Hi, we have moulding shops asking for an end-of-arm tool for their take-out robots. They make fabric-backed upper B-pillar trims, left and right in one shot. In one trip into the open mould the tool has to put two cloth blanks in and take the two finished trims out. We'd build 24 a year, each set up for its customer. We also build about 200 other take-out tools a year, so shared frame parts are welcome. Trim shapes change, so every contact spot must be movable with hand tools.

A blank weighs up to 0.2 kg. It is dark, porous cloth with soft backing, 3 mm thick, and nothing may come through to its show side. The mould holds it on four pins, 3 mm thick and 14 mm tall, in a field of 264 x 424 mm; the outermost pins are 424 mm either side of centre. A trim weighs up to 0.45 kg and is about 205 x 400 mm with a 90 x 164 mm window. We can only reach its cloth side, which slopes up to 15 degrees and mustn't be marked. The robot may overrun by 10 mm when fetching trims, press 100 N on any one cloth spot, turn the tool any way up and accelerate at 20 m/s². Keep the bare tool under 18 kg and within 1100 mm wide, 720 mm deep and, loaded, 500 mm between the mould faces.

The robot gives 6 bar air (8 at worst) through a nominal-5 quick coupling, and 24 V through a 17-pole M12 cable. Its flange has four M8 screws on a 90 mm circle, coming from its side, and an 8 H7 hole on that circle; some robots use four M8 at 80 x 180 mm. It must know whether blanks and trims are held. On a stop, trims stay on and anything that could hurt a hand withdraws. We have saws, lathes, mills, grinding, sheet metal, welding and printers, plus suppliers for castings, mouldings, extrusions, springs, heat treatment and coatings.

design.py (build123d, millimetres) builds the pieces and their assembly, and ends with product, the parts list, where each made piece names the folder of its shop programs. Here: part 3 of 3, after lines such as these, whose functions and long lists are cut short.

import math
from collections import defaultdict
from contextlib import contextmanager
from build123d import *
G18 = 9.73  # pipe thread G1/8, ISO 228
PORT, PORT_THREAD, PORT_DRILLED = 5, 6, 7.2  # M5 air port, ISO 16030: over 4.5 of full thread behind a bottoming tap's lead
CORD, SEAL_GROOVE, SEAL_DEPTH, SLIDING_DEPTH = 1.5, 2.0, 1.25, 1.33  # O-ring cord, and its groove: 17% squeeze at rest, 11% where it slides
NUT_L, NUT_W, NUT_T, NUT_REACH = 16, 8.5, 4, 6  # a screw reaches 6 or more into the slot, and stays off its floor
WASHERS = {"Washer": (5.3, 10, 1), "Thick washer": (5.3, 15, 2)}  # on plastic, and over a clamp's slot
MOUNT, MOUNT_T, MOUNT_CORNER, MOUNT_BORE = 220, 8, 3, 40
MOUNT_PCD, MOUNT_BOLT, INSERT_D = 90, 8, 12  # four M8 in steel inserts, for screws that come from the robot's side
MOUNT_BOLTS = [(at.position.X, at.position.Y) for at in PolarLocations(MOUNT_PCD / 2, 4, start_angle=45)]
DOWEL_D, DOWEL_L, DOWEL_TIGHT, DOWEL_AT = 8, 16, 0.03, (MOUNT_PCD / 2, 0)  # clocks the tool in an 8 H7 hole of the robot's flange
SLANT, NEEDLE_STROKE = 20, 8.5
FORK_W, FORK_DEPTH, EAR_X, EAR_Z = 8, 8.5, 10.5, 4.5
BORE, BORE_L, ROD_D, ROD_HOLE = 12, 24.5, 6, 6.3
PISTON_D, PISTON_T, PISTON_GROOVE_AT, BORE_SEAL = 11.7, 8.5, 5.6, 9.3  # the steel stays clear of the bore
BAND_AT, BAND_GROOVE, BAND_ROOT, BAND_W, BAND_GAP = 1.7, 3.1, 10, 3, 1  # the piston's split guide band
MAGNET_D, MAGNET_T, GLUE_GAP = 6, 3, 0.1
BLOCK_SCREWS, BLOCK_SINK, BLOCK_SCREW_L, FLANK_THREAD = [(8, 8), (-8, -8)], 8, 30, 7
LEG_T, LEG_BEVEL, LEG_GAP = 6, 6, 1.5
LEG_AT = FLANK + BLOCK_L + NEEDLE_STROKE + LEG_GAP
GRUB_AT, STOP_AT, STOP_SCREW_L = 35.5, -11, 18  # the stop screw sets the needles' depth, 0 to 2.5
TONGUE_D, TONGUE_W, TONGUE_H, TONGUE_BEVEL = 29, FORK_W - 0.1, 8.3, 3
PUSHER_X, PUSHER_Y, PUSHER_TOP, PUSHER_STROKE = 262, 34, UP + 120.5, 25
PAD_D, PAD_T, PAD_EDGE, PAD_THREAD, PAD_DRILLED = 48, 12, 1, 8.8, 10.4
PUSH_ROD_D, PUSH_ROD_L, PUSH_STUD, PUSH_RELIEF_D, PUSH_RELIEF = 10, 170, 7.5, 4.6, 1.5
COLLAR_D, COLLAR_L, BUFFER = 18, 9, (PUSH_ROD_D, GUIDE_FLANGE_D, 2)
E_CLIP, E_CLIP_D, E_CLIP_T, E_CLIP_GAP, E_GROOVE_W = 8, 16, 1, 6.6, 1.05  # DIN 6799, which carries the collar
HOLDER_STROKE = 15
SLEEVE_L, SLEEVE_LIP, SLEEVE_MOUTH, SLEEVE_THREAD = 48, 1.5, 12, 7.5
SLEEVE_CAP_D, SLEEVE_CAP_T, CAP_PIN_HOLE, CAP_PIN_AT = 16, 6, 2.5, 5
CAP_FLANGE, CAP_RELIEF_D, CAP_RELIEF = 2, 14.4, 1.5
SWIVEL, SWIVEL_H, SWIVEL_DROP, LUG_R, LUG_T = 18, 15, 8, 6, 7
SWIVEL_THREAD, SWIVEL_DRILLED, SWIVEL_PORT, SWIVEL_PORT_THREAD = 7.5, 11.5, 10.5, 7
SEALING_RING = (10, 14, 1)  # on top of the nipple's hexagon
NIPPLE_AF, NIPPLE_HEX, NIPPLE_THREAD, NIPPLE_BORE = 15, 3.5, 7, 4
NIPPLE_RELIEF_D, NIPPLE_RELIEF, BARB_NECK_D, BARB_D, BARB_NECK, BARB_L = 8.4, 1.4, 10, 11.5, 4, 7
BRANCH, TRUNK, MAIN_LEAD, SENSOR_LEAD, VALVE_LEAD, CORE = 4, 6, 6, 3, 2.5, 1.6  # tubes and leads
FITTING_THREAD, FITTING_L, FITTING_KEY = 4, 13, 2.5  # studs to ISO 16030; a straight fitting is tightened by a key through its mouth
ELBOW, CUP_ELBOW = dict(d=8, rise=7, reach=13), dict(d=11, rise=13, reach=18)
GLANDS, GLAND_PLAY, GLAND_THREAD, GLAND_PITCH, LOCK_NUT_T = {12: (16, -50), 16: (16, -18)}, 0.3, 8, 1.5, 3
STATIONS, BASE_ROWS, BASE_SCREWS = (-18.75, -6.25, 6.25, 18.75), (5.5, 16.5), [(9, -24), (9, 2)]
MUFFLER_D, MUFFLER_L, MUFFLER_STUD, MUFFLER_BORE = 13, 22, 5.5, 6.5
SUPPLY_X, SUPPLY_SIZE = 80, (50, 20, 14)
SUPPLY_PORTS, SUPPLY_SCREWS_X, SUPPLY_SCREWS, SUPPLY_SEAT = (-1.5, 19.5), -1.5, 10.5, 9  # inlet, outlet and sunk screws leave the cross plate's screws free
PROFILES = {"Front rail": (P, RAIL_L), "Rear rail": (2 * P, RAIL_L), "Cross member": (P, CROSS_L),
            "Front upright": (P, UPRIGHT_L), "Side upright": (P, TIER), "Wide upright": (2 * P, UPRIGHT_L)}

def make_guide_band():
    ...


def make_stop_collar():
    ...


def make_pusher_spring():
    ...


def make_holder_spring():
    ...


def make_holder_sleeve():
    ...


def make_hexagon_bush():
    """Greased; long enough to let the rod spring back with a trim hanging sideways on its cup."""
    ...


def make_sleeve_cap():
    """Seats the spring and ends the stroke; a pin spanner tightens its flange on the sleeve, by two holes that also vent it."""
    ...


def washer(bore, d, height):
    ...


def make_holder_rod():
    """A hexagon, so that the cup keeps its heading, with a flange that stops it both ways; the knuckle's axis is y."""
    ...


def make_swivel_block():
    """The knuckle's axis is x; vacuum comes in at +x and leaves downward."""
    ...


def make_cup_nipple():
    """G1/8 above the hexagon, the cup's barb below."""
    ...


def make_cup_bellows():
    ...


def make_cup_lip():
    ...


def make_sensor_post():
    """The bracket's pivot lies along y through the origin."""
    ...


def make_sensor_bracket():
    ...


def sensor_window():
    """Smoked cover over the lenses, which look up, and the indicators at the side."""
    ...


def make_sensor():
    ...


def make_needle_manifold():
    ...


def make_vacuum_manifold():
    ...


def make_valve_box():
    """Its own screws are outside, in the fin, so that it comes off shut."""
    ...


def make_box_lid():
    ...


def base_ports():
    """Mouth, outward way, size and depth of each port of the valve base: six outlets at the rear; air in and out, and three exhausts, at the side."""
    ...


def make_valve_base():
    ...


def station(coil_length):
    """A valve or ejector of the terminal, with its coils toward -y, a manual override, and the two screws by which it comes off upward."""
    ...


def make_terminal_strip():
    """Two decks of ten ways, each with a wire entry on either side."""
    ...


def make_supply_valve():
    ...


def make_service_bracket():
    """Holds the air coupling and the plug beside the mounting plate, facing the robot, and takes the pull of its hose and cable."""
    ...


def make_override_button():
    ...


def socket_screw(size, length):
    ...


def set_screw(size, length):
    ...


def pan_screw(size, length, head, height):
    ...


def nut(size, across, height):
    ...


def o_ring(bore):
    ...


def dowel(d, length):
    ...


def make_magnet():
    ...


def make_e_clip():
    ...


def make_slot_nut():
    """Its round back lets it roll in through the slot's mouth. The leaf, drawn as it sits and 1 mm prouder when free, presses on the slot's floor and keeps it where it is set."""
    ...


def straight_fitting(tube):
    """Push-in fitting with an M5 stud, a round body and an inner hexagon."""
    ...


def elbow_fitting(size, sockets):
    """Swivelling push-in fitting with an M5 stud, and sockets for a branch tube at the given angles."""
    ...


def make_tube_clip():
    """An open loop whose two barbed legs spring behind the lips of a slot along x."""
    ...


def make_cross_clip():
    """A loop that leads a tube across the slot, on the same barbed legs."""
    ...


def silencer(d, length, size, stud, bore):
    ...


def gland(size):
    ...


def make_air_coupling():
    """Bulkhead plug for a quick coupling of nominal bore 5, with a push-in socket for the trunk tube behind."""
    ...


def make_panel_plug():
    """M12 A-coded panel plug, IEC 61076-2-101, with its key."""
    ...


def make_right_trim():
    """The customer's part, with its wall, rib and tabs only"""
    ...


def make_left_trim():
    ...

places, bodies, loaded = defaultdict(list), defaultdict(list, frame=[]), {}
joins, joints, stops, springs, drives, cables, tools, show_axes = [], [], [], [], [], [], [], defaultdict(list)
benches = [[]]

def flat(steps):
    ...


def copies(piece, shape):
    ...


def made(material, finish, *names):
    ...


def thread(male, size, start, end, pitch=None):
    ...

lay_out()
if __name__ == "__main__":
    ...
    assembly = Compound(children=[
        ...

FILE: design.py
        *copies("Stop collar", make_stop_collar()),  # Stop collar
        *copies("Pusher spring", make_pusher_spring()),  # Pusher spring
        *copies("Holder sleeve", make_holder_sleeve()),  # Holder sleeve
        *copies("Hexagon bush", make_hexagon_bush()),  # Hexagon bush
        *copies("Sleeve cap", make_sleeve_cap()),  # Sleeve cap
        *copies("Holder rod", make_holder_rod()),  # Holder rod
        *copies("Holder spring", make_holder_spring()),  # Holder spring
        *copies("Swivel block", make_swivel_block()),  # Swivel block
        *copies("Cup nipple", make_cup_nipple()),  # Cup nipple
        *copies("Sensor post", make_sensor_post()),  # Sensor post
        *copies("Sensor bracket", make_sensor_bracket()),  # Sensor bracket
        *copies("Needle manifold", make_needle_manifold()),  # Needle manifold
        *copies("Vacuum manifold", make_vacuum_manifold()),  # Vacuum manifold
        *copies("Valve box", make_valve_box()),  # Valve box
        *copies("Box lid", make_box_lid()),  # Box lid
        *copies("Service bracket", make_service_bracket()),  # Service bracket
        *copies("Cup bellows", make_cup_bellows()),  # Cup bellows
        *copies("Cup lip", make_cup_lip()),  # Cup lip
        *copies("Sensor", make_sensor()),  # Sensor
        *copies("Sensor window", sensor_window()),  # Sensor window
        *copies("Valve base", make_valve_base()),  # Valve base
        *copies("Needle valve", station(26)),  # Needle valve
        *copies("Ejector", station(18)),  # Ejector
        *copies("Supply valve", make_supply_valve()),  # Supply valve
        *copies("Override button", make_override_button()),  # Override button
        *copies("Terminal strip", make_terminal_strip()),  # Terminal strip
        *copies("Gland", gland(12)),  # Gland
        *copies("Large gland", gland(16)),  # Large gland
        *copies("Panel plug", make_panel_plug()),  # Panel plug
        *copies("Air coupling", make_air_coupling()),  # Air coupling
        *copies("Silencer", silencer(8, 14, PORT, FITTING_THREAD, 2.4)),  # Silencer
        *copies("Ejector silencer", silencer(MUFFLER_D, MUFFLER_L, G18, MUFFLER_STUD, MUFFLER_BORE)),  # Ejector silencer
        *copies("Trunk fitting", straight_fitting(TRUNK)),  # Trunk fitting
        *copies("Branch fitting", straight_fitting(BRANCH)),  # Branch fitting
        *copies("Elbow", elbow_fitting(ELBOW, (0,))),  # Elbow
        *copies("Branch elbow", elbow_fitting(ELBOW, (0, 90))),  # Branch elbow
        *copies("Cup elbow", elbow_fitting(CUP_ELBOW, (0,))),  # Cup elbow
        *copies("Bore seal", o_ring(BORE_SEAL)),  # Bore seal
        *copies("Rod seal", o_ring(ROD_D)),  # Rod seal
        *copies("Guide band", make_guide_band()),  # Guide band
        *copies("Magnet", make_magnet()),  # Magnet
        *copies("Buffer", washer(*BUFFER)),  # Buffer
        *copies("E-clip", make_e_clip()),  # E-clip
        *copies("Thread insert", washer(MOUNT_BOLT, INSERT_D, MOUNT_T)),  # Thread insert
        *copies("Dowel", dowel(DOWEL_D, DOWEL_L)),  # Dowel
        *copies("Slot nut", make_slot_nut()),  # Slot nut
        *copies("Screw M5x10", socket_screw(5, 10)),  # Screw M5x10
        *copies("Screw M5x12", socket_screw(5, 12)),  # Screw M5x12
        *copies("Screw M5x16", socket_screw(5, 16)),  # Screw M5x16
        *copies("Screw M5x18", socket_screw(5, 18)),  # Screw M5x18
        *copies("Screw M5x20", socket_screw(5, 20)),  # Screw M5x20
        *copies("Screw M5x25", socket_screw(5, 25)),  # Screw M5x25
        *copies("Screw M5x30", socket_screw(5, 30)),  # Screw M5x30
        *copies("Screw M4x10", socket_screw(4, 10)),  # Screw M4x10
        *copies("Screw M4x14", socket_screw(4, 14)),  # Screw M4x14
        *copies("Screw M3x14", socket_screw(3, 14)),  # Screw M3x14
        *copies("Screw M3x12", socket_screw(3, 12)),  # Screw M3x12
        *copies("Screw M3x30", socket_screw(3, BLOCK_SCREW_L)),  # Screw M3x30
        *copies("Needle set screw", set_screw(3, 3)),  # Needle set screw
        *copies("Stop screw", set_screw(3, STOP_SCREW_L)),  # Stop screw
        *copies("Collar set screw", set_screw(4, 4)),  # Collar set screw
        *copies("Stem set screw", set_screw(4, 5)),  # Stem set screw
        *copies("Port plug", set_screw(PORT, FITTING_THREAD)),  # Port plug
        *copies("Nut M3", nut(3, 5.5, 2.4)),  # Nut M3
        *copies("Washer", washer(*WASHERS["Washer"])),  # Washer
        *copies("Thick washer", washer(*WASHERS["Thick washer"])),  # Thick washer
        *copies("Sealing ring", washer(*SEALING_RING)),  # Sealing ring
        *copies("Tube clip", make_tube_clip()),  # Tube clip
        *copies("Cross clip", make_cross_clip()),  # Cross clip
        *copies("Lock nut", nut(12, 15, LOCK_NUT_T)),  # Lock nut
        *copies("Large lock nut", nut(16, 19, LOCK_NUT_T)),  # Large lock nut
        *copies("Box screw", pan_screw(2.9, 9.5, 5.5, 2.4)),  # Box screw
        *copies("Right trim", make_right_trim()),  # Right trim
        *copies("Left trim", make_left_trim()),  # Left trim
    ])

    ALLOY, STAINLESS, BRONZE = "aluminium 6061-T6", "stainless steel 303", "phosphor bronze"
    CUP = "modular suction cup 40 mm, one bellows, with a soft non-marking lip"
    SENSOR = "photoelectric sensor 24 V 20 mA, background suppression, 100 mm on black, PNP, top view"
    TERMINAL = ("valve terminal 24 V 3 W with two air galleries: two spring-return 5/2 valves for dual pressure, "
                "two normally-on ejectors (0.7 nozzle) with check valve, filter, blow-off, vacuum switch and an exhaust each")
    SHUT_OFF = "3/2 supply and dump valve M5, 24 V 1 W, with manual override and built-in silencer"
    stud = [thread(True, PORT, (0, 0, 0), (0, 0, -FITTING_THREAD))]
    pieces = {
        **made("aluminium 6063-T6", "#e4e4e0 anodised aluminium", *PROFILES),
        **made("PA6", "#1212d8 plastic", "End cap", "Wide end cap"),
        **made(ALLOY, "#b0b0b8 anodised aluminium", "Cross plate", "Large cross plate", "Stem clamp", "Holder clamp", "Sensor clamp", "Drop post", "Swing arm",
               "Sensor post", "Needle manifold", "Vacuum manifold", "Stop collar"),
        **made(ALLOY, "#c6c3b8 anodised aluminium", "Gripper head", "Four-port block", "Grooved block", "End plug", "Needle carrier", "Head adapter", "Stem",
               "Pusher clamp", "Pusher guide"),
        **made(ALLOY, "#96948c anodised aluminium", "Mounting plate", "Pusher pad"),
        **made(ALLOY, "#1c1ca8 anodised aluminium", "Holder sleeve", "Sleeve cap"),
        **made(ALLOY, "#303030 anodised aluminium", "Swivel block"),
        **made("aluminium 5052-H32", "#c6c3b8 anodised aluminium", "Sensor bracket", "Service bracket"),
        **made(STAINLESS, "stainless steel", "Piston", "Pusher rod", "Holder rod"),
        **made("stainless steel 420", "stainless steel", "Needle"),
        **made("stainless steel 304", "stainless steel", "Needle spring", "Pusher spring", "Holder spring"),
        **made(BRONZE, "bronze", "Rod bush", "Pusher bush", "Hexagon bush"),
        **made("brass C360", "nickel", "Cup nipple"),
        **made("PA12", "#c4c0b2 plastic", "Valve box", "Box lid"),
        "Cup bellows": {"bought": CUP, "material": "rubber NBR", "finish": "#8c8c86 rubber", "grams": 6},
        "Cup lip": {"bought": CUP, "material": "rubber NBR", "finish": "#96282a rubber", "grams": 1.5},
        "Sensor": {"bought": SENSOR, "material": "PBT-GF30", "finish": "#c6c3b8 plastic", "grams": 11},
        "Sensor window": {"bought": SENSOR, "material": "PC", "finish": "black plastic", "grams": 1},
        "Valve base": {"bought": TERMINAL, "material": ALLOY, "finish": "aluminium", "grams": 130,
                       "threads": [thread(False, size, mouth, mouth - out * depth) for mouth, out, size, depth in base_ports()]
                       + [thread(False, 4, (x, y, 0), (x, y, 7)) for x, y in BASE_SCREWS]},
        "Needle valve": {"bought": TERMINAL, "material": "PBT-GF30", "finish": "light grey plastic", "grams": 35},
        "Ejector": {"bought": TERMINAL, "material": "PBT-GF30", "finish": "dark grey plastic", "grams": 35},
        "Supply valve": {"bought": SHUT_OFF, "material": ALLOY, "finish": "#857a6e paint", "grams": 45,
                         "threads": [thread(False, PORT, (x, 0, SUPPLY_SIZE[2]), (x, 0, SUPPLY_SIZE[2] - PORT_THREAD)) for x in SUPPLY_PORTS]},
        "Override button": {"bought": SHUT_OFF, "material": "PA6", "finish": "#e0e020 plastic", "grams": 0.5},
        "Terminal strip": {"bought": "double-deck spring terminal strip, 20 through ways with plug-in bridges, 24 V 4 A", "material": "PA6", "finish": "grey plastic", "grams": 24},
        "Gland": {"bought": "GLAND M12", "finish": "#6a6258 plastic"},
        "Large gland": {"bought": "GLAND M16", "finish": "#6a6258 plastic"},  # its four-hole insert isn't drawn
        "Air coupling": {"bought": "bulkhead plug for a quick coupling, nominal bore 5, M12 x 1.5, for 6 mm tube", "material": "brass C360", "finish": "nickel", "grams": 15,
                         "threads": [thread(True, 12, (0, 0, 0), (0, 0, -GLAND_THREAD))]},
        "Panel plug": {"bought": "M12 panel plug, 17 pins, 30 V 1.5 A, with moulded-on cable", "material": "brass C360", "finish": "nickel", "grams": 14,
                       "threads": [thread(True, 12, (0, 0, 0), (0, 0, -GLAND_THREAD))]},
        "Lock nut": {"bought": "lock nut M12 x 1.5 for glands", "material": "brass C360", "finish": "nickel", "threads": [thread(False, 12, (0, 0, 0), (0, 0, LOCK_NUT_T))]},
        "Large lock nut": {"bought": "lock nut M16 x 1.5 for glands", "material": "brass C360", "finish": "nickel",
                           "threads": [thread(False, 16, (0, 0, 0), (0, 0, LOCK_NUT_T), GLAND_PITCH)]},
        "Silencer": {"bought": "exhaust throttle with sintered silencer M5", "material": "sintered bronze", "finish": "bronze", "grams": 4, "threads": stud},
        "Ejector silencer": {"bought": "open-bore ejector silencer G1/8", "material": "HDPE", "finish": "#cfccc2 plastic", "grams": 2,
                             "threads": [thread(True, G18, (0, 0, 0), (0, 0, -MUFFLER_STUD))]},
        # The fittings are plastic bodies on brass studs, drawn as one piece
        **{name: {"bought": f"push-in {kind}, M5 with gasket", "material": "brass C360", "finish": "#cfccc2 plastic", "grams": grams, "threads": stud} for name, kind, grams in (
            ("Trunk fitting", "straight fitting with inner hexagon for 6 mm tube", 4), ("Branch fitting", "straight fitting with inner hexagon for 4 mm tube", 3),
            ("Elbow", "swivel elbow for 4 mm tube", 3), ("Branch elbow", "swivel elbow with two sockets for 4 mm tube", 4), ("Cup elbow", "long swivel elbow for 4 mm tube", 5))},
        "Bore seal": {"bought": f"ORING {BORE_SEAL}x{CORD}", "material": "rubber NBR"},
        "Rod seal": {"bought": f"ORING {ROD_D}x{CORD}", "material": "rubber NBR"},
        "Guide band": {"bought": f"split piston guide band {BORE} x {BAND_ROOT} x {BAND_W}", "material": "acetal (POM)", "finish": "black plastic", "flexible": True},
        "Magnet": {"bought": f"MAGNET {MAGNET_D}x{MAGNET_T}"},
        "Buffer": {"bought": "polyurethane buffer washer 10 x 17 x 2, 90 Shore A", "material": "TPU", "finish": "#cfccc2 plastic"},
        "E-clip": {"bought": f"DIN6799 {E_CLIP}", "finish": "blackened steel", "flexible": True},
        "Thread insert": {"bought": "key-locked steel thread insert M8 in M12 x 1.5, 8 long", "material": STAINLESS, "finish": "stainless steel",
                          "threads": [thread(male, size, (0, 0, MOUNT_T), (0, 0, 0)) for male, size in ((True, INSERT_D), (False, MOUNT_BOLT))]},
        "Dowel": {"bought": f"ISO2338 {DOWEL_D}x{DOWEL_L}"},
        "Slot nut": {"bought": "M5 roll-in slot nut with leaf spring, 16 x 8.5 x 4, for 25 mm profile", "material": "mild steel S235", "finish": "zinc steel",
                     "threads": [thread(False, 5, (0, 0, 0), (0, 0, -NUT_T))]},
        **{name: {"bought": f"ISO4762 {name.split()[1]}", "finish": "zinc steel"} for name in places if name.startswith("Screw ")},
        **{name: {"bought": f"ISO4026 {size}", "finish": "blackened steel"} for name, size in (
            ("Needle set screw", "M3x3"), ("Collar set screw", "M4x4"), ("Stem set screw", "M4x5"))},
        "Stop screw": {"bought": f"ISO4026 M3x{STOP_SCREW_L}", "finish": "zinc steel"},
        "Port plug": {"bought": "M5 blanking plug, coated with sealant", "material": "mild steel S235", "finish": "blackened steel", "threads": stud},
        "Nut M3": {"bought": "ISO4032 M3", "finish": "zinc steel"},
        "Washer": {"bought": "ISO7089 M5", "finish": "zinc steel"},
        "Thick washer": {"bought": "heavy washer M5, DIN 7349", "material": "mild steel S235", "finish": "zinc steel"},
        "Sealing ring": {"bought": "flat sealing ring for G1/8", "material": "PA6", "finish": "light grey plastic"},
        "Tube clip": {"bought": "push-in tube and cable clip for 25 mm profile", "material": "PA6", "finish": "#cfccc2 plastic", "flexible": True},
        "Cross clip": {"bought": "push-in tube clip, crosswise, for 25 mm profile", "material": "PA6", "finish": "#cfccc2 plastic", "flexible": True},
        "Box screw": {"bought": "TAPPING 2.9x9.5"},
        **{f"{half} trim": {"bought": f"{half.lower()} upper B-pillar trim, the moulder's part", "prop": True, "material": "PP", "finish": "#3c3c3a plastic"} for half in ("Left", "Right")},
    }
    pieces["Mounting plate"]["threads"] = [thread(False, INSERT_D, (x, y, MOUNT_T), (x, y, 0)) for x, y in MOUNT_BOLTS]
    pieces["Holder sleeve"]["threads"] = [thread(False, SLEEVE_CAP_D, (0, 0, SLEEVE_L), (0, 0, SLEEVE_L - SLEEVE_THREAD))]
    pieces["Head adapter"]["threads"] = [thread(False, 3, (x, -FORK_W / 2, EAR_Z), (x, TONGUE_W - FORK_W / 2, EAR_Z)) for x in (-EAR_X, EAR_X)]
    pieces["Needle carrier"]["threads"] = [thread(False, 3, (LEG_AT, 0, STOP_AT), (LEG_AT + LEG_T, 0, STOP_AT))]
    pieces["Sleeve cap"]["threads"] = [thread(True, SLEEVE_CAP_D, (0, 0, -CAP_RELIEF), (0, 0, -SLEEVE_CAP_T))]
    pieces["Pusher pad"]["threads"] = [thread(False, 6, (0, 0, 0), (0, 0, PAD_THREAD))]
    pieces["Pusher rod"]["threads"] = [thread(True, 6, (0, 0, PUSH_RELIEF), (0, 0, PUSH_STUD))]
    pieces["Swivel block"]["threads"] = [thread(False, G18, (0, 0, -SWIVEL_DROP - SWIVEL_H), (0, 0, SWIVEL_THREAD - SWIVEL_DROP - SWIVEL_H))]

    pieces["Cup nipple"]["threads"] = [thread(True, G18, (0, 0, NIPPLE_RELIEF), (0, 0, NIPPLE_THREAD))]

    def move(seconds, **values):
        return {"move": {joint: value for kind, value in values.items() for joint in show_axes[kind]}, "seconds": seconds}

    product = {
        "name": "Part-removal and fabric-insert end effector",
        "yearly": 24,
        "pieces": pieces,
        "bodies": bodies,
        # Every screw and nut in metal is set with medium threadlocker, which has no join of its own
        "joins": joins,
        # Stems, arms, sensors and the cups' knuckles are set once and clamped: they stand as set, with no joints
        "joints": joints,
        "stops": stops,
        "springs": springs,
        "drives": drives,
        "tools": tools,
        # Standing air, 6 bar, 70 l/min from the robot's hose: air coupling -> 6 mm tube -> the terminal's standing gallery, ahead of the supply valve.
        #   It feeds both ejectors, the valves' pilots, and the side of the 5/2 valves that draws the needles in.
        # Switched air: standing gallery -> 4 mm tube -> supply valve -> 4 mm tube -> the terminal's switched gallery. It feeds only the side that drives the needles out.
        # Each 5/2 valve -> two 6 mm trunks -> its needle manifold -> two 4 mm branches to each of four grippers, where two links join the second cylinder.
        #   The cylinders vent through the M5 throttle, which sets their speed.
        # Vacuum, -60 kPa: each ejector -> 6 mm trunk -> its vacuum manifold -> 4 mm branch to each of three cups. Each ejector blows out through its own G1/8 silencer.
        # 24 V DC, 0.25 A from the robot's I/O, which fuses it: panel plug -> 13 cores -> M12 gland -> terminal strip. Outputs: supply valve (1 W, M16 gland), two valve coils,
        #   and vacuum-off and blow-off of each ejector (0.35 W each, leads in the box). Inputs: two vacuum switches (the ejectors' leads), two fabric sensors (20 mA each, M16 gland).
        #   The strip takes 35 wires, one to an entry: 11 signal ways, 3 bridged ways of 24 V and 4 of 0 V; 2 ways are spare.
        # The robot's stop circuit drops all outputs, as a loss of 24 V does: the supply valve vents the switched air, the 5/2 valves spring back and draw the needles in,
        #   and the ejectors keep sucking, so the trims stay on although their cloth leaks. Air that returns fires no needle.
        #   With no air at all, the needle springs draw the points in.
        # The fabric sensors tell that a blank is taken and that it has let go; the cylinders' magnets and C-slots take switches where a customer orders them.
        "cables": cables,
        "order": flat(benches[0]),
        # Press on the fabric, prick it, lift it, let it go in the mould; then press the cups on and draw the trims off.
        "show": [move(0.8, pushers=PUSHER_STROKE - 10), move(0.6, needles=NEEDLE_STROKE), move(0.7, pushers=8), move(0.8, pushers=PUSHER_STROKE - 2),
                 move(0.6, needles=0), move(0.7, pushers=0), move(1, cups=HOLDER_STROKE - 1), move(1, cups=0)],
        "stands": False,
        "mounted": ["Mounting plate-1"],
        "part_of": "take-out robot of an injection moulding machine",
        "spec": {"grams": 15200, "volts": 24, "mates": [["Mounting plate-1", f"PCD {MOUNT_PCD}"]],
                 "loads": [{"in": "Grooved block-1", "bar": 8}, {"on": "Swivel block-1", "newtons": 65, "way": [0, 0, -1]},
                           {"on": "Gripper head-3", "newtons": 100, "way": [0, 0, -1]}]},
    }
